**Steel security entry door for flats**

**Who and why**
- Owners of flats who are replacing a weak entry door on an indoor landing.
- They want protection from burglars, noise, draughts and smells, behind a clean white face.

**Product**
- One hinged leaf in its own frame, with all locks and handles, opening onto the landing.
- Both faces are white, with six horizontal bands of shallow waves.

**Must fit**
- Wall opening 940 x 2,070 mm from the finished floor; wall 150 mm thick or more.
- The fitter's 10 mm frame anchors, with heads and collars up to 18 mm.
- Euro cylinder to DIN 18252 (33 x 17 mm, M5 screw), which the owner can change; 8 mm square handle spindle.

**Targets**
- Trim covers at least 25 mm of wall at the sides and top.
- Clear way at least 700 mm when fully open; swing at least 135°.
- Leaf at most 100 kg. It lifts off when open, without harm to wall or trim.
- 1,000 N hung on the free edge (EN 947) and 200 N on the handle do no damage.
- 200,000 openings.
- The threshold carries a 100 kg person on one foot.
- Shuts with at most 75 N at the handle (EN 12217 class 1).
- Sound insulation at least 35 dB.

**Security**
- Two locks with unlike keys, and a bolt worked only from inside.
- Deadbolts thrown at least 20 mm.
- The cylinder is guarded against drilling and pulling.
- The locked leaf stays in place with its hinges cut off.

**Environment**
- Indoor landing, 5 to 35 °C, floor mopped weekly.

**Volume and making**
- 2,000 a year, to order, in many sizes.
- We have woodworking, casting, forging, machining, sheet metal, welding, moulding and coating, and buy from the usual hardware trade. Our router takes work up to 1,250 mm long.

# The design

## What the opening and the loads fix

The frame's body is 916 mm wide and reaches 2,056 mm over the floor, which leaves 14 mm on top and 12 mm a side for fitting, or 8 mm a side at the anchor plates. Inside it hangs a leaf of 860 x 2,000 mm, its lower edge 28 mm over the floor.

The leaf comes to about 87 kg, or 850 N. With 1,000 N on its free edge, the hinges carry 1,850 N down. They stand 1,640 mm apart, so each also takes a side force of (850 × 445 + 1,000 × 875) / 1,640 = 764 N, say 765 N.

## One steel skin, not two

| Choice | Taken | Rejected, and why |
|---|---|---|
| Leaf shell | One 1.5 mm skin on the landing side, folded edges, three ribs | A second skin adds 0.86 × 2.0 × 0.0015 × 7,850 = 20 kg: 107 kg, over the limit |
| Threshold | Stepped sill, with the same seals on all four sides | A flat floor with a drop-down seal is easier to cross, but has one seal line where the other sides have several |
| Hinges | Two, with 13.8 mm pins | A third must line up with the other two, and the pins don't need it |
| Hinge-side security | Two fixed pins that engage as the leaf shuts | Moving bolts need rods from the locks through all three ribs |
| Faces | Two lapped boards each | A single board of 2,000 mm doesn't fit the router |
| Long steel sections | Laser and press brake | Roll-forming needs tooling for each section, too much for 2,000 doors a year |

The leaf is 100 mm thick: 16 mm MDF, 1.5 mm skin, 66.5 mm of mineral wool and ribs, 16 mm MDF. The ribs leave three 201 mm bays beside the locks' narrower one, and their flanges carry the inner boards. At 87 / 1.72 = 51 kg/m², the leaf has mass against noise.

## Steps that seal

Leaf and frame have matching steps. Three loops of EPDM lip seal press on the steps and a fourth wipes the 5 mm running gap. The face lips stand 6 mm tall in 4 mm gaps.

I take 3 N per metre of lip, an estimate. About 17 m of face seal then push with 50 N at mid-width, or 50 × 445 / 795 = 28 N at the handle. With wiper and latch spring I expect about 50 N.

The strike shifts 1 mm either way to set the squeeze. It is bare stainless steel, because the latch would rub paint off.

## Hinges that carry the weight on a ball

Each lower barrel is welded to the frame and holds a collared pin. A 12 mm ball in the pin's cup carries the upper barrel, so weight and side load are kept apart. With the side force at the pin's very top, 51 mm up, bending is 765 × 51 / 258 mm³ = 151 MPa. The pin is case-hardened 16MnCr5, for wear; its core yields at about 600 MPa, which leaves room for the stress peak at the collar's 0.4 mm radius.

Behind each lower barrel a 4 mm angle backs the 1.5 mm jamb. The anti-removal pins, 12 mm thick, pass through slots in the jamb and this angle and stand 13 mm beyond it.

To lift the leaf off, the upper barrel must rise about 51 mm, but the casing's notch leaves 7 mm above it. The hinge-side casing is therefore held by six clips and pulls off.

## Seven bolts and a guarded cylinder

- The cylinder lock and the lever-tumbler lock throw three 16 mm bolts each, by 26 mm. The night bolt throws 22.6 mm.
- From inside, a thumbturn works the lever-tumbler lock, as a key there would slow escape. Its wings turn in the inner half of the case, the key's in the outer half.
- All seven pass a 4 mm plate behind the jamb's web, so the thin web doesn't hold them alone.
- The protector is a 50 mm hardened body, bolted to the lock case from inside. A hardened insert spins under a drill.
- A 4 mm plate stands 0.5 mm in front of the lock cases. The cylinder lock's case bears on it if the protector is pulled.

## Handle

200 N at 120 mm is 24 N m. The 8 mm spindle is 7 mm thick at its notches. If the whole torque passes there, it sees about 24,000 / (0.21 × 8 × 7²) = 290 MPa in shear, so it is hardened and tempered. The standard temper of C45 yields at about 0.58 × 490 = 284 MPa in shear, which is too little: a harder one must be set. The lever's elbow sees about 200 × 105 / 202 mm³ = 104 MPa; forged CW617N yields from about 140 MPa. The spindle's notches are 8 mm wide for 5 mm grub screws, which takes up the thickness of glue and enamel.

## Pieces, materials and what each process asks

| Pieces | Material | Process | What it asks |
|---|---|---|---|
| Frame members, edges, ribs, pockets, bearer | DC01, 1.5 mm | Laser, brake, weld, powder coat | One bend radius a piece; relief at corners |
| Skin | DC01, 1.5 mm | Laser, weld, powder coat | Flat blank |
| Bolt, armour, anchor, pin and hinge plates, lock strip | S235, 4 mm | Laser, weld, powder coat; some tapped or folded | Untapped holes wider than the plate is thick |
| Strike | Stainless 304, 1.5 mm | Laser, one bend, tumble | No coating |
| Barrels, anti-removal pins | S235 | Turned, welded | Weldable steel |
| Hinge pins | 16MnCr5 | Cold-headed, hardened, ground; collar painted | Radii at the collar |
| Protector, insert | 16MnCr5 | Turned, milled, hardened, chromed | Threads cut before hardening |
| Faces | MDF, 16 mm | Routed, lapped, enamelled | Waves and coves at the 10 mm cutter radius |
| Casing | MDF, 16 mm | Sawn, hinge side notched by hand router, enamelled | Bevelled edges; enamel on the feet too |
| Levers | Brass CW617N | Forged, machined, chromed | Draft, one parting |
| Roses, escutcheon, keyhole cover, shutters | Zinc | Die-cast, chromed | Draft; thin even walls, but for the shutters |
| Keyhole base | S235 | Laser, drilled, tapped, zinc-plated | Play in the cast cover |
| Spindle | C45 | Sawn, notched, hardened, zinc-plated | Stock square bar |
| Shutter springs | Stainless 304 | Coiled from wire | Closed ends |
| Seals | EPDM sponge | Extruded, mitred | One section a loop |
| Filling | Mineral wool | Sawn | Straight slabs |

Bought: both locks, the upper one's thumbturn on its key plate, night bolt and its knob, euro cylinder, keys, hinge balls, screws, spring pins, casing clips and anchor caps.

## Order of assembly

1. Weld the frame with bearer, bolt plate and pocket, anchor plates and hinge angles.
2. Weld the leaf: skin, lock pocket with armour plate, edges, ribs and pins.
3. Pack the bare leaf in its frame and weld on both halves of the hinges; then part the two and powder-coat them.
4. Lay in the wool and glue on the faces.
5. Slide in the locks from the edge; bolt on the protector; fit roses, thumbturns, cylinder, spindle, levers, keyhole parts and seals.
6. Fill the frame and fit the strike.
7. Anchor the frame in the wall and cap the anchor holes. Drop in hinge pins and balls, hang the open leaf, shut it and set the strike.
8. Glue on the lock-side and head casings and clip on the hinge-side one.

## Check against the brief

- **Opening, wall, anchors:** met. The frame reaches 105.5 mm into the wall; the anchors pass 20 mm holes, later capped.
- **Cylinder and spindle sizes:** met. The lock case leaves 0.15 mm round the 33 × 17 mm profile, one M5 screw frees the cylinder for the owner, and 8.1 mm sockets take the spindle.
- **Trim:** met down to the feet of the side casings; 33 mm at one side with the frame pushed fully to the other, 39 mm on top. Missed in the 10 mm below the feet, where only the jambs' flanges cover the wall, by 490 − 470 − 8 = 12 mm at the least. The jambs' and head's flanges must widen from 60 to 73 mm.
- **Clear way:** met, 860 − 2 × 41 = 778 mm.
- **Swing:** met; 155°, or about 152° with glue and enamel.
- **Leaf mass:** about 87 kg as drawn. Glue and enamel add up to 0.86 × 2.0 × 0.0025 × 1,400 = 6 kg, which makes 93 of the 100 kg allowed; to be weighed before release.
- **Lift-off:** met, with the clipped casing removed.
- **1,000 N on the edge:** pins worked; welds and jamb to be tested.
- **200 N on the handle:** lever worked; the spindle needs its harder temper; the set to be tested.
- **200,000 openings:** to be tested.
- **Threshold:** the bearer holds the first tread; the top step is to be tested.
- **Closing force:** about 50 N estimated, to be tested.
- **35 dB, draughts and smells:** to be tested.
- **Locks:** two locks for unlike keys and an inside bolt are drawn; not met until the upper lock is found.
- **Bolt throw:** met, 22.6 mm at the least.
- **Cylinder guard, and hold with hinges cut:** both are provided; their strength is to be tested.
- **5 to 35 °C:** met; the leaf's steel grows 2,000 × 30 × 0.000012 = 0.7 mm in a 5 mm gap.
- **Mopped floor:** to be tested, above all at the feet of the side casings.
- **Making:** the face boards, at most 1,098 mm long, fit the router. The hinge-side casing, 2,099 mm, must be notched by hand router. Only this door size is drawn; the others are to be worked out.
- **Look:** met, six bands on each face.

Weak spots, of which the sill's height and the upper lock are still open:

- The sill rises 69 mm, which is a trip and a barrier to wheelchairs, and leaves 1,918 mm under the head. The brief asks for a threshold, and the seals against noise and draughts press on its steps, but it sets no height: the buyer must be asked whether 69 mm will do. The door must not be sold for flats that need a step-free way in.
- Glue and enamel add an estimated 1.4 to 2.5 mm to the leaf, and bend the last seal further.
- The armour plate is mild steel; of what meets a drill, only the cylinder's guard is hardened.
- The upper lock must be bought with a thumbturn on the inside, its wings screened from the keyhole. As drawn they lie right behind it, where a tool pushed in from the landing could turn them and draw the bolts. Whether such a lock is sold with these bolts in a case of this size, and a thumbturn on a plate that takes the keyhole's screws, is still to be checked.
- Cylinder keys need a 6 mm neck, as the plug lies 5 mm behind the protector's face.
- The side casings are MDF beside a mopped floor. Standing on it they would soak up water, so they end 10 mm above it, with their feet enamelled.
- Both hinge pins engage at once, so hanging takes two people.
- The leaf has no opening stop of its own; the fitter adds one at the floor or wall.

I won't release the door until such an upper lock and thumbturn are found, the flanges widened, the spindle's temper set, the leaf weighed, the tests passed and the buyer's answer on the sill is in.

design.py (build123d, millimetres) builds the pieces and their assembly, and ends with product, the parts list, where each made piece names the folder of its shop programs. Its other words: bodies: what moves as one, the first standing still; joins: how the copies of a body hold; joints: a tree, each at 0 in the pose drawn; after: joints that move first; stops: copies that meet at the end of a range; followers: pushed along until they touch; springs: their two ends; order: each copy with the way it comes from, and how far; show: about six seconds of the product at work; stands: false if it is held, hung or bolted down; mounted: what a wall, door or bench holds; pushed: stays until it is moved on; yearly: how many are made in a year; spec: the ratings, loads, sizes and flows of such a product; turn: leaves its place by turning. Part 1 of 2:

FILE: design.py
"""Steel apartment entry door: a folded steel leaf between two milled MDF faces, in a stepped frame with casing."""
import math
from functools import cache

from build123d import *


# Leaf and frame. Depths run back from the leaf's outer face, insets inward from its edge, heights up from its middle.
LEAF_W, LEAF_H, LEAF_T, LEAF_Z = 860, 2000, 100, 28
MDF, SHEET, PLATE, BEND_R, FRAME_R = 16, 1.5, 4, 3, 4
WEBS = (18, 32, 46)  # insets of the leaf's three steps
LANDS = (19, 84, 97)  # depths of the faces that press the seals
GAP, SEAL_GAP, SQUEEZE = 5, 4, 2  # running gap; the seals' lips are pressed down by 28 to 33%
SEAL_W, SEAL_FOOT, SEAL_T, SEAL_REACH, SEAL_EDGE, SIDE_SEAL = 6, 1, 2, 9, 2, 37
REBATE = WEBS[0] - GAP  # inset of the frame's first web
FRAME_FACE, FRAME_BACK, FRAME_FLANGE, FRAME_RETURN = LANDS[0] + SEAL_GAP, 130, 60, 26
FLANGE_END, RIBS, RIB_FIRST, RIB_PITCH, RIB_W = 56, 3, 126, 226, 25
SKIN_BACK, CORE_BACK = MDF + SHEET, LEAF_T - MDF
CASING_W, CASING_GAP, CASING_BEVEL, NOTCH_W, NOTCH_H, NOTCH_R = 75, 6, 2, 22, 154, 3
CLIP_HS, CLIP_INSET, CLIP_D, CLIP_SCREW, CLIP_L = range(-950, 951, 380), -22, 8, 5, 11  # the hinge casing pulls off, so that the leaf can be lifted
ANCHOR_HS, ANCHOR_DEPTH, ANCHOR_D, CAP_D = (-700, 0, 700), 70, 10.5, 20  # for 10 mm frame anchors; heads and collars to 18 pass the caps' holes
ANCHOR_PLATE, BEARER_Y, BEARER_W, BEARER_L = (60, 100), 54, 20, 780
WOOL_W, WOOL_H, WOOL_T, PACKING = RIB_PITCH - RIB_W, LEAF_H - 2 * FLANGE_END, CORE_BACK - SKIN_BACK, (37, 40)

# Panels
BEVEL, RECESS, TERRACE, BALL_R, SPOT = 5, 8, 4, 10, 2
BANDS, BAND_PITCH, BAND_H, ROW_PITCH = 6, 270, 74, 7.5
BAND_HS = [(k - (BANDS - 1) / 2) * BAND_PITCH for k in range(BANDS)]
SEAM, LAP = BAND_HS[3] - BAND_H / 2, 12  # to suit the router each face is two boards, half-lapped at a band's edge, then filled and enamelled as one
CREST = 0.6  # a groove's depth where two waves meet
WAVES = [  # one row a groove: its greatest depth, and where its waves meet, from the lock edge
    (1.8, (-60, 215, 475, 570, 920)),
    (1.7, (-40, 130, 265, 365, 480, 690, 785, 900)),
    (1.5, (-60, 70, 195, 335, 425, 545, 665, 770, 900)),
    (2.0, (-60, 45, 175, 315, 450, 575, 700, 810, 920)),
    (1.5, (-30, 110, 240, 390, 510, 640, 755, 890)),
    (1.9, (-60, 55, 190, 330, 460, 585, 720, 880)),
    (1.6, (-40, 135, 255, 405, 530, 655, 780, 910)),
    (1.4, (-50, 65, 205, 310, 470, 565, 705, 815, 920)),
    (2.0, (-30, 120, 255, 395, 520, 645, 770, 890)),
]

# Hinges and anti-removal pins
HINGE_X, HINGE_Y, HINGE_HS, OPENING = LEAF_W / 2 + 15, 8, (-820, 820), 155
BARREL_D, BARREL_L, COLLAR, TIP = 22, 65, 10, 5
BORE_D, BORE_L, PIN_D, BALL_D, LIFT = 14, 48, 13.8, 12, 0.5  # the ball holds the upper barrel clear of the collar
POINT = math.radians(59)  # half a drill's point
CUP_D, BALL_SEAT = 8, BALL_D / 2 / math.sin(POINT)  # the ball lies between two cones: the barrel's, and a cup in the pin
BALL_Z = COLLAR + BORE_L + BORE_D / 2 / math.tan(POINT) - BALL_SEAT
WING_W, WING_L, WING_UP, BACKER_W, BACKER_L, BACKER_BACK, PLUG_D, PLUG_PITCH = 14, 62, (COLLAR + BARREL_L) / 2, 37, 180, 86, 10, 24
WING_REACH, WING_ROOM, WING_CORNER = 50, 5, 7  # the leaf's wing lies on the skin, in a pocket of the panel with room for its weld
WING_OUT = HINGE_X - math.sqrt(BARREL_D**2 / 4 - (MDF - PLATE - HINGE_Y) ** 2) - LEAF_W / 2
STUD_Y, STUD_D, STUD_L, STUD_HEAD, STUD_NOSE, STUD_PLATE = 68, 12, 29, 16, 2, (100, 56)  # behind each hinge, through its backer
STUD_SLOT, STUD_SWING = (15, 21), 3  # the pins swing out toward the landing

# Locks: 8 mm square spindle, 85 mm centres, DIN 18252 euro cylinder 33 x 17 x 10 with its M5 screw
BACKSET, LOCK_Y, SQUARE, CENTRES, SCREW_X = 80, 50, 8, 85, 19
EURO_D, EURO_W, EURO_H, EURO_SCREW, EURO_OUT, EURO_IN = 17, 10, 33, 19, 50, 60
LOCK_X, LEVER_H, NIGHT_H, KEY_H, BOSS_DROP, KEY_SCREW = BACKSET - LEAF_W / 2, -124, 40, 286, 6, 22
CYLINDER_H = LEVER_H - CENTRES
BOSS_H = CYLINDER_H - BOSS_DROP
MAIN, NIGHT, UPPER = LOCKS = [  # height, case below and above it, bolts
    (LEVER_H, -130, 48, (-30, -55, -80)), (NIGHT_H, -20, 40, (18,)), (KEY_H, -45, 45, (-25, 0, 25))]
CASE_T, CASE_BACK, FACE_W, FACE_T, EAR = 20, 32, 24, 3, 22
CASE_FRONT = WEBS[0] + SHEET - BACKSET
FOREND = CASE_FRONT - FACE_T
BOLT_D, THROW, LATCH_UP, LATCH_W, LATCH_T, LATCH_OUT, PRESS = 16, 26, 28, 24, 12, 12, 35
ARM, NIGHT_ARM, NIGHT_TURN, CAM_R, BIT_R, NOTCH = 20, 16, 90, 15, 12, 9.5
NIGHT_THROW = 2 * NIGHT_ARM * math.sin(math.radians(NIGHT_TURN / 2))
ZONE = (LEVER_H - 170, KEY_H + 90)  # the lock zone
POCKET_IN, POCKET_OUT, POCKET_BACK, ARMOUR_BACK = 25, 125, 70, LOCK_Y - CASE_T / 2 - 0.5
KEEP_DEEP, KEEP_FRONT, KEEP_BACK, BOLT_PLAY = 13, 30, 88, 2
STRIKE_H, STRIKE_W, STRIKE_BACK, STRIKE_SHIFT, LIP_Y, LIP_L, LIP_TURN = LEVER_H + LATCH_UP, 50, 76, 1, 26.5, 6, 50
CATCH = LOCK_Y - LATCH_T / 2 - 0.2  # the edge that holds the latch
STRIKE_SCREWS = [(STRIKE_H + way * 15, 68) for way in (-1, 1)]
SCREW_HS = [h + end + way * EAR / 2 for h, low, high, _ in LOCKS for end, way in ((low, -1), (high, 1))]

# Fittings
WALL, DRAFT, ROOT_R, ROSE_D, ROSE_T, ROSE_STEP, JOURNAL_D, JOURNAL_L, POST_L = 2, 2, 0.5, 54, 8, 2, 16, 7, 7
SHIELD, INNER_SHIELD, COVER, COVER_T, WINDOW = (71, 84), (58, 84), (46, 62), 15, (37, 49)
SHIELD_T = 6.5  # leaves room under the protector's head for the panel's glue bed and coats
BASE_PLAY = 0.5  # of the cut base in the cover's cast skirt
BASE, BASE_T, CHAMBER, SHUTTER_T, SHUTTER_OPEN, SPRING_D, SPRING_WIRE, SPRING_L, KEY_PLATE_T = (43, 59), 6, (41, 57), 7, 3, 3.6, 0.4, 13, 5
GUIDE_X, GUIDE_Y, GUIDE_W, GUIDE_L, GUIDE_T, GUIDE_PLAY = 8.5, 13, 5, 12, 3, 0.3  # each shutter's two ribs run in slots of the base
SHUTTER_DISH, DISH_R, LEAD_IN, LEAD_OUT, COVER_PIN_D, COVER_PIN_L, COVER_PIN_Y = 1.5, 110, 4, 1, 2, 10, 5
GUARD_D, GUARD_HEAD, GUARD_PROUD, GUARD_FACE, GUARD_WALL, GUARD_SLOT = 50, 54, 5, 48, 3, 14
GUARD_L, GUARD_TAP, GUARD_BUSH, PEG_Y, PEG_D = LOCK_Y - CASE_T / 2 + GUARD_PROUD, 14, 9.5, 34, 5  # it is bolted down on the lock's case
GUARD_RIM = GUARD_PROUD - 0.3  # its head stays clear of the escutcheon
HEAD_WAY = 14  # the protector's screw passes the lock edge's flange
INSERT_D, INSERT_NOSE, INSERT_T, INSERT_L, KEYWAY = 22, 18, 1.5, 4, (3, 15)
SOCKET_L, PILOT_D, PILOT_L, GRUB_Z, SPINDLE_L, JOURNAL_PLAY, KEEP_W, KEEP_T = 22, 8.2, 26, 7, 138, 0.5, 8, 1  # the notches' width takes up the leaf's glue beds and coats
NECK = ROSE_T + ROSE_STEP + 0.1
KEEP_Z = (LEAF_T - SPOT - RECESS) / 2 + NECK + GRUB_Z
LEVER = [  # sections from the rose to the tip: along, out, lean, half thickness, half height
    (0, 0, 0, 10, 10), (0, 11, 0, 10, 10), (0, 22, 0, 9.5, 8.5), (0.5, 33, 12, 9.5, 6.5), (4.5, 42.5, 42, 10.5, 5), (15, 47.5, 72, 8.5, 5.5), (28, 49.5, 86, 6.5, 6.5),
    (42, 50, 90, 5.5, 7.5), (58, 50, 90, 5, 8), (74, 50, 90, 5, 8), (91, 49.5, 90, 4.5, 7.5), (108, 48.5, 90, 4.5, 7), (124, 47.5, 90, 4, 6)]
RECESSES = [  # floors: height, width, length, depth
    (LEVER_H, 72, 72, TERRACE), (LEVER_H, 55, 55, RECESS), (BOSS_H, 78, 88, RECESS), (KEY_H, 76, 88, TERRACE), (KEY_H, 52, 63, RECESS)]
SEATS = [(LEVER_H, ROSE_D + 1, ROSE_D + 1, SPOT), (KEY_H, COVER[0] + 1, COVER[1] + 1, SPOT)]  # shallow, in the inner face
SCREWS, KEY_SCREWS, SHIELD_SCREWS = [(-SCREW_X, 0), (SCREW_X, 0)], [(0, -KEY_SCREW), (0, KEY_SCREW)], [(0, -32), (0, 32)]
HOLES = [(0, LEVER_H, 20), *((x, KEY_H + y, 5) for x, y in KEY_SCREWS)]  # across, height, diameter
SKIN_HOLES = [*HOLES, (0, KEY_H, 28), (0, BOSS_H, GUARD_D + 1), *((x, LEVER_H, 10) for x, _ in SCREWS)]
OUTER_HOLES = [*SKIN_HOLES, *((0, BOSS_H + y, PEG_D) for y in (-PEG_Y, PEG_Y))]
POCKET_HOLES = [*HOLES, (0, NIGHT_H, 13), (0, KEY_H, 13), *((x, h, d) for x, _ in SCREWS for h, d in ((BOSS_H, 11), (LEVER_H, 5)))]
INNER_HOLES = [*POCKET_HOLES, *((x, NIGHT_H, 3) for x, _ in SCREWS), *((0, BOSS_H + y, 3) for _, y in SHIELD_SCREWS)]
SLOT_H, SLOT = CYLINDER_H - (EURO_H - EURO_D) / 2, (EURO_D + 3, EURO_H + 3)  # passes the cylinder

UP = (Align.CENTER, Align.CENTER, Align.MIN)
DOWN = (Align.CENTER, Align.CENTER, Align.MAX)


def block(x0, x1, y0, y1, z0, z1):
    return Solid.make_box(x1 - x0, y1 - y0, z1 - z0, Plane((x0, y0, z0)))


def rod(d, x0, x1, y=0, z=0):
    return Solid.make_cylinder(d / 2, x1 - x0, Plane((x0, y, z), z_dir=(1, 0, 0)))


def post(d, z0, z1, x=0, y=0):
    return Solid.make_cylinder(d / 2, z1 - z0, Plane((x, y, z0)))


@cache
def oval(w, h):
    with BuildSketch() as outline:
        Circle(w / 2) if w == h else SlotOverall(h, w, rotation=90)
    return outline.sketch


def turned(points):
    with BuildPart() as piece:
        with BuildSketch(Plane.XZ):
            Polygon(*points, align=None)
        revolve(axis=Axis.Z)
    return piece.part


# Folded steel: X along the piece, Y the inset, Z the depth; sections are given by their middle line.
HALF = SHEET / 2
STAIR = [(u, y) for u, a, b in zip(WEBS, LANDS, LANDS[1:]) for y in (a, b)]
EDGE_SECTION = [(0, LANDS[0] - HALF), *((u + HALF, y - HALF) for u, y in STAIR[:2]), (FLANGE_END, CORE_BACK - HALF)]
FRAME_SECTION = [*((u - GAP - HALF, y + SEAL_GAP + HALF) for u, y in (*STAIR, (WEBS[-1], LANDS[-1]))),
                 (WEBS[-1] - GAP - HALF, FRAME_BACK - HALF), (HALF - LEAF_Z, FRAME_BACK - HALF), (HALF - LEAF_Z, FRAME_BACK - FRAME_RETURN)]


def folded(section, length, t=SHEET, r=BEND_R):
    with BuildPart() as piece:
        with BuildSketch(Plane.YZ):
            with BuildLine():
                FilletPolyline(*section, radius=r + t / 2)
            trace(line_width=t)
        extrude(amount=length / 2, both=True)
    return piece.part


def mitred(section, length, r):
    """The flats meet at 45 degrees and the webs corner to corner; only the bends that turn inward are relieved."""
    reach = r + HALF
    with BuildPart() as piece:
        add(folded(section, length + 2 * FRAME_FLANGE, r=r))
        split(bisect_by=Plane((length / 2, 0, 0), z_dir=(-1, -1, 0)))
        for (u, y0), (v, y1) in zip(section, section[1:]):
            if u == v:
                add(block(length / 2 - u - HALF, length, u - reach, u + reach, min(y0, y1) - HALF, max(y0, y1) + HALF), mode=Mode.SUBTRACT)
        for (before, _), (u, y), (after, _) in zip(section, section[1:], section[2:]):
            if max(before, after) > u:
                add(block(length / 2 - u - reach, length, u - HALF, u + reach, y - reach, y + reach), mode=Mode.SUBTRACT)
        split(bisect_by=Plane.YZ)
        mirror(about=Plane.YZ)
    return piece.part


def web(inset):
    """A sketch plane in a web: x along the piece, y the depth."""
    return Plane.XZ.offset(-inset)


@cache
def jamb(foot):
    with BuildPart() as piece:
        add(mitred([(-FRAME_FLANGE, FRAME_FACE + HALF), *FRAME_SECTION], LEAF_H, FRAME_R))
        split(bisect_by=Plane((foot * (LEAF_H / 2 + LEAF_Z), 0, 0), z_dir=(-foot, 0, 0)))
        with BuildSketch(web(REBATE)):
            with Locations(*((h, ANCHOR_DEPTH) for h in ANCHOR_HS)):
                Circle(CAP_D / 2)
        extrude(amount=SHEET, mode=Mode.SUBTRACT)
    return piece.part


def bolt_holes():
    with BuildSketch() as holes:
        with Locations(*((h + up, LOCK_Y) for h, _, _, bolts in LOCKS for up in bolts)):
            Circle(BOLT_D / 2 + BOLT_PLAY)
    return holes.sketch


def stud_slot():
    return Pos(0, STUD_Y - STUD_SWING) * oval(*STUD_SLOT)


def make_lock_jamb():
    with BuildPart() as piece:
        add(jamb(-1))
        with BuildSketch(web(REBATE)):
            add(bolt_holes())
        extrude(amount=SHEET, mode=Mode.SUBTRACT)
        with Locations((STRIKE_H, REBATE, FRAME_FACE)):  # the strike lies flush in this window
            Box(STRIKE_W + 1, 2 * (LIP_L + 1), STRIKE_BACK + STRIKE_SHIFT + 0.5 - FRAME_FACE, align=UP, mode=Mode.SUBTRACT)
    return piece.part


def make_hinge_jamb():
    with BuildPart() as piece:
        add(jamb(1))
        with BuildSketch(web(REBATE)):
            with Locations(*((h, 0) for h in HINGE_HS)):
                add(stud_slot())
        extrude(amount=SHEET, mode=Mode.SUBTRACT)
        add([post(CLIP_D, FRAME_FACE, FRAME_FACE + SHEET, h, CLIP_INSET) for h in CLIP_HS], mode=Mode.SUBTRACT)
    return piece.part


def make_head():
    return mitred([(-FRAME_FLANGE, FRAME_FACE + HALF), *FRAME_SECTION], LEAF_W, FRAME_R)


def make_sill():
    return mitred([(-LEAF_Z, FRAME_FACE + HALF), *FRAME_SECTION], LEAF_W, FRAME_R)


def make_sill_bearer():
    """A channel that stands on the floor under the tread"""
    top, foot = REBATE - SHEET - HALF, HALF - LEAF_Z
    return folded([(top, BEARER_Y + BEARER_W), (top, BEARER_Y), (foot, BEARER_Y), (foot, BEARER_Y + BEARER_W)], BEARER_L)


def make_bolt_plate():
    """Behind the lock jamb's web: the bolts bear in it and the strike is screwed to it"""
    with BuildPart() as plate:
        with BuildSketch(web(REBATE - SHEET)):
            with Locations((sum(ZONE) / 2, (KEEP_FRONT + KEEP_BACK) / 2)):
                RectangleRounded(ZONE[1] - ZONE[0], KEEP_BACK - KEEP_FRONT, 2)
            add(bolt_holes(), mode=Mode.SUBTRACT)
            with Locations((STRIKE_H, LOCK_Y)):
                RectangleRounded(LATCH_W + 2 * BOLT_PLAY, LATCH_T + 2 * STRIKE_SHIFT + 1, 2, mode=Mode.SUBTRACT)
            with Locations((ANCHOR_HS[1], ANCHOR_DEPTH)):
                Circle(CAP_D / 2 + 1, mode=Mode.SUBTRACT)
            with Locations(*STRIKE_SCREWS):
                Circle(4 / 2, mode=Mode.SUBTRACT)  # M4
        extrude(amount=PLATE)
    return plate.part


def make_bolt_pocket():
    """Keeps the fitter's foam off the bolts"""
    floor, back = -KEEP_DEEP - HALF, KEEP_BACK - HALF
    with BuildPart() as piece:
        with Locations((sum(ZONE) / 2, 0, 0)):
            add(folded([(floor, FRAME_FACE + SHEET), (floor, back), (REBATE - SHEET - PLATE, back)], ZONE[1] - ZONE[0]))
        with BuildSketch(web(-KEEP_DEEP)):
            with Locations((ANCHOR_HS[1], ANCHOR_DEPTH)):
                Circle(CAP_D / 2)
        extrude(amount=SHEET, mode=Mode.SUBTRACT)
    return piece.part


def make_adjuster():
    """The strike. Its lip leads the latch in; shifted in its slots, it sets how far the seals are pressed"""
    middle, turn = REBATE - HALF, math.radians(LIP_TURN)
    with BuildPart() as strike:
        with Locations((STRIKE_H, 0, 0)):
            add(folded([(middle, STRIKE_BACK), (middle, LIP_Y), (middle - LIP_L * math.sin(turn), LIP_Y - LIP_L * math.cos(turn))], STRIKE_W))
        with BuildSketch(web(REBATE)):
            with Locations((STRIKE_H, CATCH)):
                RectangleRounded(LATCH_W + 2 * BOLT_PLAY, LATCH_T + 1, 1, align=(Align.CENTER, Align.MIN))
            with Locations(*STRIKE_SCREWS):
                SlotOverall(4 + 2 * STRIKE_SHIFT, 4.5, rotation=90)
        extrude(amount=SHEET, mode=Mode.SUBTRACT)
    return strike.part


def flat(w, h):
    with BuildPart() as piece:
        with BuildSketch():
            RectangleRounded(w, h, 2)
        extrude(amount=PLATE)
    return piece.part


def make_hinge_backer():
    """An angle behind the jamb's face and web"""
    face, spine = FRAME_FACE + SHEET + PLATE / 2, REBATE - SHEET - PLATE / 2
    with BuildPart() as angle:
        add(folded([(spine - BACKER_W, face), (spine, face), (spine, BACKER_BACK)], BACKER_L, PLATE, PLATE))
        with Locations((WING_UP, LEAF_W / 2 - HINGE_X, face)), GridLocations(PLUG_PITCH, 0, 3, 1):  # plug welds, right behind the wing
            Cylinder(PLUG_D / 2, PLATE, mode=Mode.SUBTRACT)
        with BuildSketch(web(REBATE - SHEET)):
            add(stud_slot())
        extrude(amount=PLATE, mode=Mode.SUBTRACT)
    return angle.part


def make_anchor_plate():
    """Bridges the jamb's open back, from its face to its return"""
    with BuildPart() as plate:
        with BuildSketch(web(-LEAF_Z)):
            with Locations((0, FRAME_FACE + SHEET)):
                RectangleRounded(*ANCHOR_PLATE, 2, align=(Align.CENTER, Align.MIN))
            with Locations((0, ANCHOR_DEPTH)):
                Circle(ANCHOR_D / 2, mode=Mode.SUBTRACT)
        extrude(amount=PLATE)
    return plate.part


def make_hinge_wing():
    return flat(WING_L, WING_W)


def make_leaf_wing():
    return flat(WING_REACH + WING_OUT, WING_L)


def make_pin_plate():
    with BuildPart() as plate:
        with Locations((0, STUD_Y - (LANDS[0] + LANDS[1]) / 2)):
            add(flat(*STUD_PLATE))
        Hole(STUD_D / 2 + 0.2)
    return plate.part


@cache
def edge_profile(length):
    return mitred(EDGE_SECTION, length, BEND_R)


def make_end_edge():
    return edge_profile(LEAF_W)


def make_lock_edge():
    with BuildPart() as piece:
        add(edge_profile(LEAF_H))
        with BuildSketch(web(WEBS[0])):
            for h, low, high, _ in LOCKS:
                with Locations((h + (low + high) / 2, LOCK_Y)):
                    RectangleRounded(high - low + 2 * EAR + 1, FACE_W + 1, 2)
        extrude(amount=2 * SHEET, both=True, mode=Mode.SUBTRACT)
        add(post(HEAD_WAY, CORE_BACK - SHEET, CORE_BACK, BOSS_H, BACKSET - SCREW_X), mode=Mode.SUBTRACT)
    return piece.part


def make_hinge_edge():
    with BuildPart() as piece:
        add(edge_profile(LEAF_H))
        with BuildSketch(web(WEBS[0])):
            with Locations(*((h, STUD_Y) for h in HINGE_HS)):
                Circle(STUD_D / 2 + 0.2)
        extrude(amount=2 * SHEET, both=True, mode=Mode.SUBTRACT)
    return piece.part

def make_rib():
    spine, front, back = HALF - RIB_W / 2, SKIN_BACK + HALF, CORE_BACK - HALF
    return folded([(RIB_W / 2, front), (spine, front), (spine, back), (RIB_W / 2, back)], LEAF_H - 2 * FLANGE_END)


def make_lock_strip():
    with BuildPart() as piece:
        with BuildSketch():
            with Locations((sum(ZONE) / 2, 0)):
                RectangleRounded(ZONE[1] - ZONE[0], CASE_T + 12, 2)
            for h, low, high, _ in LOCKS:
                with Locations((h + (low + high) / 2, 0)):
                    Rectangle(high - low + 1, CASE_T + 1, mode=Mode.SUBTRACT)
            with Locations(*((h, 0) for h in SCREW_HS)):
                Circle(4 / 2, mode=Mode.SUBTRACT)  # M4
        extrude(amount=PLATE)
    return piece.part

# Plates and boards of the leaf: X from the locks' centre line toward the hinges, Y the height, Z toward the landing.
def bores(holes):
    slot = [Solid.extrude(Pos(0, SLOT_H, -LEAF_T) * oval(*SLOT).face(), (0, 0, 2 * LEAF_T))] if holes in (POCKET_HOLES, INNER_HOLES) else []
    return slot + [post(d, -LEAF_T, LEAF_T, x, h) for x, h, d in holes]


def make_skin():
    with BuildPart() as piece:
        with Locations((-LOCK_X, 0)):
            Box(LEAF_W, LEAF_H, SHEET, align=UP)
        add(bores(SKIN_HOLES), mode=Mode.SUBTRACT)
    return piece.part


def make_armour_plate():
    """Welded into the lock pocket, close in front of the cases, which bear on it if the protector is pulled."""
    with BuildPart() as piece:
        with Locations(((POCKET_IN + POCKET_OUT - SHEET) / 2 - BACKSET, sum(ZONE) / 2)):
            add(flat(POCKET_OUT - SHEET - POCKET_IN, ZONE[1] - ZONE[0] - 2 * SHEET - 0.4))
        add(bores(SKIN_HOLES), mode=Mode.SUBTRACT)
    return piece.part


def make_lock_pocket():
    """A tray over the locks, open toward the leaf's edge."""
    deep, bend, x0, x1 = POCKET_BACK - SKIN_BACK, BEND_R + SHEET, POCKET_IN - BACKSET, POCKET_OUT - BACKSET
    with BuildPart() as piece:
        with Locations(Location(((x0 + x1 - bend - 2) / 2, 0, 0))):
            add(folded([(ZONE[0] + HALF, deep), (ZONE[0] + HALF, HALF), (ZONE[1] - HALF, HALF), (ZONE[1] - HALF, deep)], x1 - x0 - bend - 2))
        with Locations(Location((0, sum(ZONE) / 2, 0), (0, 0, -90))):
            add(folded([(0, HALF), (x1 - HALF, HALF), (x1 - HALF, deep)], ZONE[1] - ZONE[0] - 2 * bend - 4))
        add(bores(POCKET_HOLES), mode=Mode.SUBTRACT)
    return piece.part


def wave_path(deep, meets):
    """Where the ball cutter's tip runs in one groove: (x, z), four ramps to a wave."""
    return [(a + (b - a) * t, -CREST - (deep - CREST) * 4 * t * (1 - t)) for a, b in zip(meets, meets[1:]) for t in (0, 0.25, 0.5, 0.75)] + [(meets[-1], -CREST)]


ROWS = [(k - (len(WAVES) - 1) / 2) * ROW_PITCH for k in range(len(WAVES))]


def groove(y, row):
    with BuildPart() as cut:
        with BuildLine() as path:
            Polyline(*((x, y, z + BALL_R) for x, z in wave_path(*row)))
        with BuildSketch(Plane(path.line @ 0, (0, 1, 0), path.line % 0)):
            Circle(BALL_R)
        sweep(transition=Transition.RIGHT)
    return cut.part


@cache
def wave_band():
    grooves = [groove(y, row) for y, row in zip(ROWS, WAVES)]
    with BuildPart() as ridges:
        add(block(-10, LEAF_W + 10, -BAND_H, BAND_H, -4, 0))
        add(grooves[::2], mode=Mode.SUBTRACT)
        add(grooves[1::2], mode=Mode.SUBTRACT)
    return block(-5, LEAF_W + 5, -BAND_H / 2, BAND_H / 2, -3, 1) - ridges.part


def dish(w, h):
    """A floor w by h, with the ball cutter's cove round it."""
    with BuildPart() as cutter:
        extrude(oval(w + 2 * BALL_R, h + 2 * BALL_R), amount=2 * BALL_R)
        fillet(cutter.edges().group_by(Axis.Z)[0], BALL_R)
    return cutter.part


def panel(inner, upper):
    """Face at Z = 0. The inner boards look the other way, so their X runs against the outer ones'; they repeat the waves"""
    way, inset = (-1, WEBS[1]) if inner else (1, 0)
    low, high = (SEAM, LEAF_H / 2) if upper else (-LEAF_H / 2, SEAM)
    top = block(-LEAF_W, LEAF_W, SEAM, LEAF_H, -MDF, 0) + block(-LEAF_W, LEAF_W, SEAM - LAP, SEAM, -MDF, -MDF / 2)
    with BuildPart() as board:
        with Locations((-way * LOCK_X, 0)):
            Box(LEAF_W - 2 * inset, LEAF_H - 2 * inset, MDF, align=DOWN)
            if inner:  # a smooth rebate for the last seal
                Box(LEAF_W, LEAF_H, LEAF_T - LANDS[-1], align=DOWN, mode=Mode.SUBTRACT)
                Box(LEAF_W - 2 * WEBS[-1], LEAF_H - 2 * WEBS[-1], MDF, align=DOWN)
        if not inner:
            chamfer(board.edges().group_by(Axis.Z)[-1], BEVEL)
        add(top, mode=Mode.INTERSECT if upper else Mode.SUBTRACT)
        if inner:
            extrude([(Pos(0, h) * oval(w, length)).face() for h, w, length, _ in SEATS], amount=-SPOT, mode=Mode.SUBTRACT)
        else:
            with BuildSketch(Plane.XY.offset(-MDF)):
                with Locations(*((LEAF_W / 2 - LOCK_X, h + WING_UP) for h in HINGE_HS)):
                    RectangleRounded(2 * (WING_REACH + WING_ROOM), WING_L + 2 * WING_ROOM, WING_CORNER)
            extrude(amount=PLATE + 0.5, mode=Mode.SUBTRACT)
            for h, w, length, deep in RECESSES:
                add(Pos(0, h, -deep) * dish(w, length), mode=Mode.SUBTRACT)
        add(bores(INNER_HOLES if inner else OUTER_HOLES), mode=Mode.SUBTRACT)
        bands = wave_band(), wave_band().mirror(Plane.XZ)
        add([Pos(-way * LOCK_X - LEAF_W / 2, h) * bands[k % 2] for k, h in enumerate(BAND_HS) if low < h < high], mode=Mode.SUBTRACT)
    return board.part


def make_outer_upper_panel():
    return panel(False, True)


def make_outer_lower_panel():
    return panel(False, False)


def make_inner_upper_panel():
    return panel(True, True)


def make_inner_lower_panel():
    return panel(True, False)


# Casing and seals lie like the folded steel.
@cache
def casing_section():
    with BuildSketch() as section:
        with Locations((-CASING_GAP - CASING_W / 2, FRAME_FACE - MDF / 2)):
            Rectangle(CASING_W, MDF)
        chamfer(section.vertices().group_by(Axis.Y)[0], CASING_BEVEL)
    return section.sketch


def casing(start, end):
    with BuildPart() as board:
        with BuildSketch(Plane.YZ.offset(start)):
            add(casing_section())
        extrude(amount=end - start)
    return board.part


FOOT, TOP = LEAF_H / 2 + LEAF_Z, LEAF_H / 2 + CASING_GAP + CASING_W
DRY = 10  # the side casings end this far above the mopped floor


def make_lock_casing():
    return casing(DRY - FOOT, TOP)


def make_head_casing():
    return casing(-LEAF_W / 2 - CASING_GAP, LEAF_W / 2 + CASING_GAP)


def make_hinge_casing():
    with BuildPart() as board:
        add(casing(-TOP, FOOT - DRY))
        with BuildSketch():
            with Locations(*((h, -CASING_GAP) for h in HINGE_HS)):
                RectangleRounded(NOTCH_H, 2 * NOTCH_W, NOTCH_R)
        extrude(amount=FRAME_FACE, mode=Mode.SUBTRACT)
        with Locations(*(Location((h, CLIP_INSET, FRAME_FACE), (180, 0, 0)) for h in CLIP_HS)):
            add(drilled(0.7 * CLIP_SCREW, CLIP_L + 0.5), mode=Mode.SUBTRACT)
    return board.part


# Seals: inset and depth of each lip's root, its turn and its height. All are on the leaf, out of the way of latch and feet; the second lies in the running gap
SEALS = [(u + SEAL_EDGE + SEAL_REACH, y, 180, SEAL_GAP + SQUEEZE) for u, y in zip((0, *WEBS), LANDS)]
SEALS.insert(1, (WEBS[0], SIDE_SEAL, -90, GAP + SQUEEZE))


def seal_section(loop):
    """A self-adhesive foot and a slanting lip of sponge (60 kPa at 25%); the lip bends, and presses with about 3 N a metre. Drawn free."""
    inset, depth, turn, tall = SEALS[loop]
    lean = math.atan2(tall - SEAL_T, SEAL_REACH)
    with BuildSketch() as section:
        with Locations(Location((inset, depth), turn)):
            Polygon((0, 0), (0, -SEAL_T), (SEAL_REACH, -tall), (SEAL_REACH + SEAL_T * math.sin(lean), SEAL_T * math.cos(lean) - tall),
                    ((SEAL_FOOT - SEAL_T + SEAL_T / math.cos(lean)) / math.tan(lean), -SEAL_FOOT), (SEAL_W, -SEAL_FOOT), (SEAL_W, 0), align=None)
    return section.sketch


def make_seal(loop, side):
    with BuildPart() as seal:
        with BuildSketch(Plane.YZ):
            add(seal_section(loop))
        extrude(amount=side / 2, both=True)
        for end in (-1, 1):
            split(bisect_by=Plane((end * side / 2, 0, 0), z_dir=(-end, -1, 0)))
    return seal.part


# Turned pieces stand on Z.
def barrel(bore):
    with BuildPart() as piece:
        Cylinder(BARREL_D / 2, BARREL_L, align=UP)
        add(drilled(BORE_D, bore), mode=Mode.SUBTRACT)
        rims = piece.edges().filter_by(GeomType.CIRCLE)
        chamfer([rim for rim in rims if rim.radius > BORE_D / 2 + 1 or rim.arc_center.Z < 1], 0.5)
    return piece.part


def make_lower_barrel():
    return barrel(BARREL_L + 1)


def make_upper_barrel():
    return barrel(BORE_L)


def drilled(d, deep):
    return turned([(0, 0), (d / 2, 0), (d / 2, deep), (0, deep + d / 2 / math.tan(POINT))])


PIN_TOP = BALL_Z - BALL_SEAT + CUP_D / 2 / math.tan(POINT)
PIN = [(0, -BARREL_L - TIP), (2, -BARREL_L - TIP), (PIN_D / 2, -BARREL_L), (PIN_D / 2, 0), (BARREL_D / 2, 0), (BARREL_D / 2, COLLAR - LIFT),
       (PIN_D / 2, COLLAR - LIFT), (PIN_D / 2, PIN_TOP - 1.5), (PIN_D / 2 - 1.5, PIN_TOP), (CUP_D / 2, PIN_TOP), (0, BALL_Z - BALL_SEAT)]
STUD = [(0, -PLATE), (STUD_HEAD / 2, -PLATE), (STUD_HEAD / 2, 0), (STUD_D / 2, 0), (STUD_D / 2, STUD_L - STUD_NOSE), (STUD_D / 2 - STUD_NOSE, STUD_L), (0, STUD_L)]


def make_hinge_pin():
    with BuildPart() as pin:
        add(turned(PIN))
        fillet([e for e in pin.edges().filter_by(GeomType.CIRCLE) if e.radius < BORE_D / 2 and -1 < e.arc_center.Z < COLLAR], 0.4)
    return pin.part


def make_anti_removal_pin():
    return turned(STUD)


GUARD = [(0, -GUARD_L), (GUARD_D / 2 - 0.5, -GUARD_L), (GUARD_D / 2, 0.5 - GUARD_L), (GUARD_D / 2, -GUARD_RIM), (GUARD_HEAD / 2, -GUARD_RIM), (GUARD_HEAD / 2, -3.5),
         (GUARD_FACE / 2 + 1, -1.5), (GUARD_FACE / 2, -1.5), (GUARD_FACE / 2 - 1.5, 0), (0, 0)]


def make_protector():
    with BuildPart() as guard:
        add(turned(GUARD))
        with BuildSketch(Plane.XY.offset(-GUARD_L)):  # room for insert and cylinder
            with Locations((0, BOSS_DROP)):
                Circle(INSERT_D / 2 + 0.25)
            with Locations((0, -BOSS_DROP)):
                SlotCenterToCenter(2 * BOSS_DROP, GUARD_SLOT, rotation=90)
        extrude(amount=GUARD_L - GUARD_WALL, mode=Mode.SUBTRACT)
        with Locations((0, BOSS_DROP)):
            CounterSinkHole(INSERT_NOSE / 2, INSERT_NOSE / 2 + 1.5, GUARD_WALL, 90)
        with Locations(*((x, 0, -GUARD_L) for x in (-SCREW_X, SCREW_X))):  # M6
            Cylinder(6 / 2, GUARD_TAP, align=UP, mode=Mode.SUBTRACT)
            add(drilled(5, GUARD_TAP + 4), mode=Mode.SUBTRACT)
    return guard.part


INSERT = [(0, 0), (INSERT_D / 2, 0), (INSERT_D / 2, INSERT_T), (INSERT_NOSE / 2 - 0.2, INSERT_T), (INSERT_NOSE / 2 - 0.2, INSERT_L - 0.5), (INSERT_NOSE / 2 - 0.7, INSERT_L), (0, INSERT_L)]


def make_insert():
    """It spins under a drill, and with the key."""
    with BuildPart() as disc:
        add(turned(INSERT))
        extrude(oval(*KEYWAY), amount=INSERT_L, mode=Mode.SUBTRACT)
    return disc.part


def make_spindle():
    with BuildPart() as bar:
        Box(SQUARE, SQUARE, SPINDLE_L)
        with Locations(*((-SQUARE / 2, 0, z) for z in (-KEEP_Z, KEEP_Z))):  # the grub screws stand in these notches, so the levers can't pull off
            Box(2 * KEEP_T, SQUARE, KEEP_W, mode=Mode.SUBTRACT)
    return bar.part


# Fittings seat on Z = 0.
def dome(w, h, tall, r):
    with BuildPart() as solid:
        extrude(oval(w, h), amount=tall, taper=DRAFT)
        fillet(solid.edges().group_by(Axis.Z)[-1], r)
    return solid.part


def cap(w, h, tall, r):
    with BuildPart() as shell:
        add(dome(w, h, tall, r))
        add(dome(w - 2 * WALL, h - 2 * WALL, tall - WALL, max(r - WALL, 0.5)), mode=Mode.SUBTRACT)
    return shell.part


def boss(d, z0, z1, x=0, y=0):
    """Drafted, d across at its free end z0."""
    return Solid.make_cone(d / 2, d / 2 + abs(z1 - z0) * math.tan(math.radians(DRAFT)), abs(z1 - z0), Plane((x, y, z0), z_dir=(0, 0, z1 - z0)))


def stem(d, z0, ceiling, y=0):
    """A boss that hangs from a cap, with a radius at its root."""
    with BuildPart() as piece:
        add(boss(d, z0, ceiling))
        add(post(d + 3, ceiling, ceiling + ROOT_R))
        fillet(piece.edges().filter_by(GeomType.CIRCLE).group_by(Axis.Z)[1].sort_by(SortBy.RADIUS)[0], ROOT_R)
    return Pos(0, y) * piece.part


def sunk(d):
    """Clearance hole and seat of an ISO 10642 screw, from its head's face down."""
    head, hole = 1.12 * d, {4: 4.5, 5: 5.5, 6: 6.6}[d] / 2
    return turned([(0, -9), (hole, -9), (hole + 0.2, hole + 0.2 - head), (head, 0), (head + 0.1, 3), (0, 3)])


@cache
def rose():
    with BuildPart() as piece:
        add(cap(ROSE_D, ROSE_D, ROSE_T, 4))
        with Locations((0, 0, ROSE_T)):
            Cone(18, 18 - ROSE_STEP, ROSE_STEP, align=UP)
        add(stem(JOURNAL_D + 2 * WALL, ROSE_T + ROSE_STEP - JOURNAL_L, ROSE_T - WALL))
        add(boss(JOURNAL_D - 0.15, ROSE_T + ROSE_STEP - JOURNAL_L, ROSE_T + ROSE_STEP), mode=Mode.SUBTRACT)
    return piece.part


ROSE_TAP = 10.5


def make_outer_rose():
    with BuildPart() as piece:
        add(rose())
        with Locations(*SCREWS):  # M4 posts that stand in the panel
            add(stem(8, -POST_L, ROSE_T - WALL))
            add(post(4, -POST_L, ROSE_TAP - POST_L), mode=Mode.SUBTRACT)
            add(Pos(0, 0, -POST_L) * drilled(3.3, ROSE_TAP + 1.2), mode=Mode.SUBTRACT)
    return piece.part


def screwed(shell, places, d, tall):
    with BuildPart() as piece:
        add(shell)
        with Locations(*places):
            add(stem(d + 5, 0, tall - WALL))
            add(Pos(0, 0, tall) * sunk(d), mode=Mode.SUBTRACT)
    return piece.part


def make_inner_rose():
    return screwed(rose(), SCREWS, 4, ROSE_T)


def make_escutcheon():
    with BuildPart() as piece:
        add(cap(*SHIELD, SHIELD_T, 5))
        add(stem(GUARD_D + 0.5 + 2 * WALL, 0, SHIELD_T - WALL))
        add(boss(GUARD_D + 0.5, 0, SHIELD_T), mode=Mode.SUBTRACT)
        add([stem(PEG_D - 0.6, -4, SHIELD_T - WALL, y=y) for y in (-PEG_Y, PEG_Y)])  # pegs key it to the panel
    return piece.part


def euro(play=0.0):
    with BuildSketch() as profile:
        Circle(EURO_D / 2 + play)
        with Locations((0, (EURO_D / 2 + EURO_W / 2 - EURO_H) / 2)):
            SlotCenterToCenter(EURO_H - EURO_D / 2 - EURO_W / 2, EURO_W + 2 * play, rotation=90)
    return profile.sketch


def make_cylinder_rose():
    with BuildPart() as piece:
        add(screwed(cap(*INNER_SHIELD, ROSE_T, 3), SHIELD_SCREWS, 4, ROSE_T))
        extrude(Pos(0, BOSS_DROP) * euro(0.3), amount=ROSE_T, mode=Mode.SUBTRACT)
    return piece.part


@cache
def keyhole():
    with BuildSketch() as hole:
        SlotOverall(2 * BIT_R + 3, 6)
        Circle(4)
    return hole.sketch


def make_key_plate():
    with BuildPart() as piece:
        add(screwed(cap(*COVER, KEY_PLATE_T, 3), KEY_SCREWS, 4, KEY_PLATE_T))
        add(boss(JOURNAL_D - 0.3, 0, KEY_PLATE_T), mode=Mode.SUBTRACT)  # the thumbturn runs in it
    return piece.part


COVER_PINS = [Rot(0, 0, turn) * Location((COVER[0] / 2 - 0.1, COVER_PIN_Y, BASE_T / 2), (0, 90, 0)) for turn in (0, 180)]


def pin_holes():
    return [place * Rot(180, 0, 0) * Pos(0, 0, -1) * drilled(COVER_PIN_D, COVER_PIN_L + 1.5) for place in COVER_PINS]


def base_blank():
    with BuildPart() as piece:
        with BuildSketch():
            add(oval(BASE[0] - BASE_PLAY, BASE[1] - BASE_PLAY))
            add(keyhole(), mode=Mode.SUBTRACT)
            with Locations(*KEY_SCREWS):
                Circle(4 / 2, mode=Mode.SUBTRACT)  # M4
            with GridLocations(2 * GUIDE_X, 2 * GUIDE_Y + SHUTTER_OPEN, 2, 2):
                RectangleRounded(GUIDE_W, GUIDE_L + SHUTTER_OPEN + GUIDE_PLAY, 0.5, mode=Mode.SUBTRACT)
        extrude(amount=BASE_T)
    return piece.part


def make_keyhole_base():
    return base_blank() - pin_holes()


def cover_casting():
    with BuildPart() as piece:
        add(dome(*COVER, COVER_T, 2.5))
        extrude(Pos(0, 0, BASE_T) * oval(*BASE), amount=-BASE_T, taper=-0.6, mode=Mode.SUBTRACT)
        add(Pos(0, 0, BASE_T) * dome(*CHAMBER, SHUTTER_T + 0.4, 0.35), mode=Mode.SUBTRACT)
        extrude(oval(*WINDOW), amount=COVER_T, mode=Mode.SUBTRACT)
    return piece.part


def make_keyhole_cover():
    """The shutters slide between base and rim. Two spring pins, sunk in the recess, lock the skirt to the base"""
    return cover_casting() - pin_holes()


SHUTTER = (CHAMBER[0] - 0.6, CHAMBER[1] - 2 * SHUTTER_OPEN)
SPRING_SEAT = CHAMBER[1] / 2 - SPRING_L - 0.2


def spring_groove():
    with BuildPart() as groove:
        with BuildSketch():
            with Locations((0, SPRING_SEAT - 0.1)):
                Rectangle(SPRING_D + 0.6, SPRING_L, align=(Align.CENTER, Align.MIN))
        extrude(amount=SPRING_D + 0.3, taper=DRAFT)
        fillet(groove.edges().group_by(Axis.Z)[-1].filter_by(Axis.Y), ROOT_R)
    return groove.part


def make_shutter():
    with BuildPart() as piece:
        extrude(oval(*SHUTTER), amount=SHUTTER_T, taper=DRAFT)
        with Locations(Location((0, 0, SHUTTER_T + DISH_R - SHUTTER_DISH), (90, 0, 90))):
            Sphere(DISH_R, mode=Mode.SUBTRACT)
        with BuildSketch(Plane.YZ):  # the key wedges the shutters apart by these bevels, going in and coming out
            Polygon((LEAD_OUT, 0), (0, LEAD_OUT), (0.02, LEAD_OUT + 0.5), (LEAD_IN, SHUTTER_T), (-30, SHUTTER_T), (-30, 0), align=None)
        extrude(amount=SHUTTER[0], both=True, mode=Mode.SUBTRACT)
        add(spring_groove(), mode=Mode.SUBTRACT)
        with BuildSketch():
            with Locations((-GUIDE_X, GUIDE_Y), (GUIDE_X, GUIDE_Y)):
                RectangleRounded(GUIDE_W - GUIDE_PLAY, GUIDE_L, 0.6)
        extrude(amount=-GUIDE_T, taper=1)
    return piece.part


def coil(d, wire, length):
    with BuildPart() as spring:
        Cylinder(d / 2, length, align=UP)
        Hole(d / 2 - wire)
    return spring.part

def make_shutter_spring():
    return coil(SPRING_D, SPRING_WIRE, SPRING_L)


@cache
def lever_body():
    with BuildPart() as lever:
        for x, z, lean, thick, high in LEVER:
            with BuildSketch(Plane(Location((x, 0, z), (0, lean, 0)))):
                Ellipse(high, thick, rotation=90)
        loft()
        with BuildSketch():  # the tip is crowned, for draft
            with Locations((LEVER[-1][0] - 40.2, 0)):
                Circle(40)
                Rectangle(200, 80, align=(Align.MAX, Align.CENTER))
        extrude(amount=LEAF_T, both=True, mode=Mode.INTERSECT)
    return lever.part

def make_lever():
    with BuildPart() as lever:
        add(lever_body())
        Cylinder((JOURNAL_D - JOURNAL_PLAY) / 2, JOURNAL_L, align=DOWN)
        with Locations((0, 0, -JOURNAL_L)):  # socket for the 8 mm square spindle
            add(drilled(PILOT_D, PILOT_L), mode=Mode.SUBTRACT)
            Box(SQUARE + 0.1, SQUARE + 0.1, SOCKET_L, align=UP, mode=Mode.SUBTRACT)
        add(rod(5, -JOURNAL_D, 0, z=GRUB_Z), mode=Mode.SUBTRACT)  # M5 grub screw
    return lever.part


# Bought locks: X from the hub toward the hinges, Y up, Z toward the landing. Only what carries the motion is drawn, without tumblers, detents and the lever's return spring
INSIDE = CASE_T / 2 - SHEET
CARRIER = CASE_FRONT + SHEET + THROW


def lock_case(lock, throw=THROW):
    _, low, high, bolts = lock
    with BuildPart() as case:
        add(block(CASE_FRONT, CASE_BACK, low, high, -CASE_T / 2, CASE_T / 2))
        add(block(CARRIER - throw, CASE_BACK - SHEET, low + SHEET, high - SHEET, -INSIDE, INSIDE), mode=Mode.SUBTRACT)
        with BuildSketch(Plane.YZ.offset(FOREND)):
            with Locations(((low + high) / 2, 0)):
                RectangleRounded(high - low + 2 * EAR, FACE_W, 2)
        extrude(amount=FACE_T)
        add([rod(BOLT_D + 0.3, FOREND, CARRIER, y) for y in bolts], mode=Mode.SUBTRACT)
        with Locations(*(Location((FOREND, y, 0), (0, -90, 0)) for y in (low - EAR / 2, high + EAR / 2))):
            add(sunk(4), mode=Mode.SUBTRACT)
    return case.part


def make_main_lock_case():
    stop = ARM * math.sin(math.radians(PRESS / 2)) + 3
    with BuildPart() as case:
        add(lock_case(MAIN))
        add(block(-stop - 3, -stop, 14, MAIN[2], -INSIDE, INSIDE))  # guides the latch, and stops the arm
        add(block(LATCH_OUT + 9 - stop, LATCH_OUT + 12 - stop, 14, MAIN[2], -INSIDE, INSIDE))  # stops the latch
        add(Rot(0, 0, -PRESS / 2) * post(3, -INSIDE, INSIDE, 3.5, 11.5))  # stops the lever
        add(block(FOREND, CARRIER, LATCH_UP - LATCH_W / 2 - 0.2, LATCH_UP + LATCH_W / 2 + 0.2, -LATCH_T / 2 - 0.1, LATCH_T / 2 + 0.1), mode=Mode.SUBTRACT)
        add(rod(5.2, CARRIER, 0, LATCH_UP), mode=Mode.SUBTRACT)
        add([post(GUARD_BUSH, -INSIDE, INSIDE, x, BOSS_H - LEVER_H) for x, _ in SCREWS])  # steel bushes take the squeeze of the protector's screws
        add([post(d, -CASE_T, CASE_T, x, y) for x, _ in SCREWS for y, d in ((0, 5), (BOSS_H - LEVER_H, 6.4))], mode=Mode.SUBTRACT)
        Hole(JOURNAL_D / 2 + 0.05)
        extrude(Pos(0, -CENTRES) * euro(0.15), amount=CASE_T, both=True, mode=Mode.SUBTRACT)
        with Locations(Location((FOREND, -CENTRES - EURO_SCREW, 0), (0, -90, 0))):
            add(sunk(5), mode=Mode.SUBTRACT)
    return case.part


def make_night_bolt_case():
    with BuildPart() as case:
        add(lock_case(NIGHT, NIGHT_THROW))
        Hole(JOURNAL_D / 2 + 0.05)
    return case.part


def make_upper_lock_case():
    with BuildPart() as case:
        add(lock_case(UPPER))
        with BuildSketch():
            SlotOverall(2 * BIT_R + 1, 3.5)
            Circle(2.6)
        extrude(amount=CASE_T, mode=Mode.SUBTRACT)  # the key enters from the landing only
        add([post(JOURNAL_D + 0.1, -CASE_T, 0), *(post(5, -CASE_T, CASE_T, x, y) for x, y in KEY_SCREWS)], mode=Mode.SUBTRACT)
    return case.part


def bolts(lock, edge, notches, width=NOTCH):
    """Round bolts on a carrier, whose tail has a notch for each stroke of the cam."""
    rows = lock[3]
    with BuildPart() as slide:
        add([rod(BOLT_D, FOREND, CARRIER, y) for y in rows])
        add(block(CARRIER, CARRIER + 3, min(rows) - BOLT_D / 2 - 1, max(rows) + BOLT_D / 2 + 1, -INSIDE + 0.1, INSIDE - 0.1))
        add(block(CARRIER, CASE_BACK - SHEET, edge, edge + 14, -2, 2))
        add([block(x - width / 2, x + width / 2, edge, edge + 10.5, -2, 2) for x in notches], mode=Mode.SUBTRACT)
    return slide.part


def stepped_bolts(lock, hub, reach):
    edge = math.sqrt(reach**2 - (THROW / 4 + NOTCH / 2 - 0.07) ** 2)
    return bolts(lock, hub + edge, (THROW / 4, 3 * THROW / 4))


def make_main_bolts():
    return stepped_bolts(MAIN, -CENTRES, CAM_R)


def make_upper_bolts():
    return stepped_bolts(UPPER, 0, BIT_R)


def make_night_bolt():
    return bolts(NIGHT, 9, [NIGHT_THROW / 2], 6.5)


def follower(reach, lean, z0, z1, tip):
    """A hub with a square hole, and an arm with a round tip."""
    with BuildPart() as hub:
        Cylinder(JOURNAL_D / 2, CASE_T)
        with Locations(Rot(0, 0, lean)):
            add(block(-2, 2, 0, reach, z0, z1))
            add(post(6, tip, z1, y=reach))
        add(post(JOURNAL_D + 1.5, -INSIDE + 0.1, INSIDE - 0.1))
        Box(SQUARE + 0.04, SQUARE + 0.04, CASE_T, mode=Mode.SUBTRACT)
    return hub.part


def make_latch_follower():
    return follower(ARM, PRESS / 2, -3, 3, -3)


def make_night_follower():
    return follower(NIGHT_ARM, -NIGHT_TURN / 2, 2.5, 6, -2)


def make_upper_follower():
    """The thumbturn's. Its wings work the bolts in the inner half of the case; the outer half is the key's"""
    half = SQUARE / 2 + 0.02
    with BuildPart() as hub:
        add(post(JOURNAL_D, -CASE_T / 2, -2.1))
        add(post(JOURNAL_D + 1.5, 0.1 - INSIDE, -2.1))
        add(block(-BIT_R, BIT_R, -1.5, 1.5, 0.2 - INSIDE, -0.2) & post(2 * BIT_R, -CASE_T, CASE_T))
        add(block(-half, half, -half, half, -CASE_T, -3), mode=Mode.SUBTRACT)
    return hub.part


LATCH_BACK, LATCH_PAD = CASE_FRONT + SHEET + 3, 3 - ARM * math.sin(math.radians(PRESS / 2))
LATCH_SPRING = LATCH_PAD - 9 - LATCH_BACK


def make_latch():
    with BuildPart() as latch:
        with BuildSketch(Plane.XZ.offset(-LATCH_UP)):
            Polygon((LATCH_BACK, LATCH_T / 2), (FOREND - LATCH_OUT, LATCH_T / 2), (FOREND - LATCH_OUT, LATCH_T / 2 - 1), (FOREND, -LATCH_T / 2), (LATCH_BACK, -LATCH_T / 2), align=None)
        extrude(amount=LATCH_W / 2, both=True)
        add(block(LATCH_BACK - 3, LATCH_BACK, LATCH_UP - LATCH_W / 2 - 2, LATCH_UP + LATCH_W / 2 + 2, -INSIDE + 0.1, INSIDE - 0.1))
        add(rod(5, LATCH_BACK, LATCH_PAD, LATCH_UP))
        add(block(LATCH_PAD, LATCH_PAD + 3, 17, LATCH_UP + 4, -4, 4))
    return latch.part


def make_latch_spring():
    return coil(9, 0.9, LATCH_SPRING)


def make_cylinder_body():
    with BuildPart() as body:
        extrude(Pos(0, 0, -EURO_IN) * euro(), amount=EURO_IN + EURO_OUT)
        Cylinder(CAM_R + 0.5, 9, mode=Mode.SUBTRACT)
        Hole(6.5)
        add(rod(5, -EURO_W, EURO_W, -EURO_SCREW), mode=Mode.SUBTRACT)
    return body.part


def thumbturn(z):
    with BuildPart() as knob:
        with Locations((0, 0, z)):
            Cylinder(9, 4, align=UP)
        extrude(Pos(0, 0, z + 4) * oval(9, 28), amount=16, taper=4)
        fillet(knob.edges().group_by(Axis.Z)[-1], 2)
    return knob.part


def make_cylinder_plug():
    with BuildPart() as plug:
        add(post(12.9, -EURO_IN - 0.2, EURO_OUT))
        add(block(-2.5, 2.5, -CAM_R, 0, -4, 4) & post(2 * CAM_R, -4, 4))
        Cylinder(EURO_D / 2, 8.8)
        add(Rot(180, 0, 0) * thumbturn(EURO_IN + 0.2))
        extrude(Pos(0, 0, EURO_OUT) * oval(2.5, 9), amount=-25, mode=Mode.SUBTRACT)
    return plug.part


def bar_knob(seat, end):
    """A thumbturn on a square bar; its collar runs under the rose or plate."""
    with BuildPart() as knob:
        add(thumbturn(seat))
        add(post(JOURNAL_D - JOURNAL_PLAY, 2.9, seat))
        add(post(JOURNAL_D + 2, 1, 2.9))
        add(block(-SQUARE / 2, SQUARE / 2, -SQUARE / 2, SQUARE / 2, end, 1))
    return knob.part


def make_night_knob():
    return bar_knob(ROSE_T + ROSE_STEP + 0.1, LOCK_Y - LEAF_T - 6)


def make_upper_knob():
    return bar_knob(KEY_PLATE_T + 0.1, LOCK_Y - LEAF_T + SPOT + 3.5)  # its bar ends short of the key


def make_night_rose():
    return make_inner_rose()


# Other bought parts
def make_countersunk_screw(d, length):
    head = 1.12 * d
    with BuildPart() as screw:
        add(turned([(0, -length), (0.4 * d, -length), (d / 2, d / 10 - length), (d / 2, d / 2 - head), (head, 0), (0, 0)]))
        with BuildSketch():
            RegularPolygon({4: 2.5, 5: 3, 6: 4}[d] / 2, 6, major_radius=False)
        extrude(amount=-0.4 * d, mode=Mode.SUBTRACT)
    return screw.part


def make_wood_screw(d, length):
    return turned([(0, -length), (0.15, -length), (d / 2, 1.2 * d - length), (d / 2, -d / 2), (d, 0), (0, 0)])


def make_socket_screw(d, length, head, key):
    with BuildPart() as screw:
        add(post(d, -length, 0))
        if head:
            Cylinder(head / 2, d, align=UP)
        with BuildSketch(Plane.XY.offset(d if head else 0)):
            RegularPolygon(key / 2, 6, major_radius=False)
        extrude(amount=-d / 2, mode=Mode.SUBTRACT)
    return screw.part


def make_button_screw():
    with BuildPart() as screw:
        add(turned([(0, -8), (2, -8), (2, 0), (3.8, 0), (3.8, 0.3), (3.45, 0.9), (1.55, 2.2), (0, 2.2)]))
        with BuildSketch(Plane.XY.offset(2.2)):
            RegularPolygon(2.5 / 2, 6, major_radius=False)
        extrude(amount=-1.3, mode=Mode.SUBTRACT)
    return screw.part
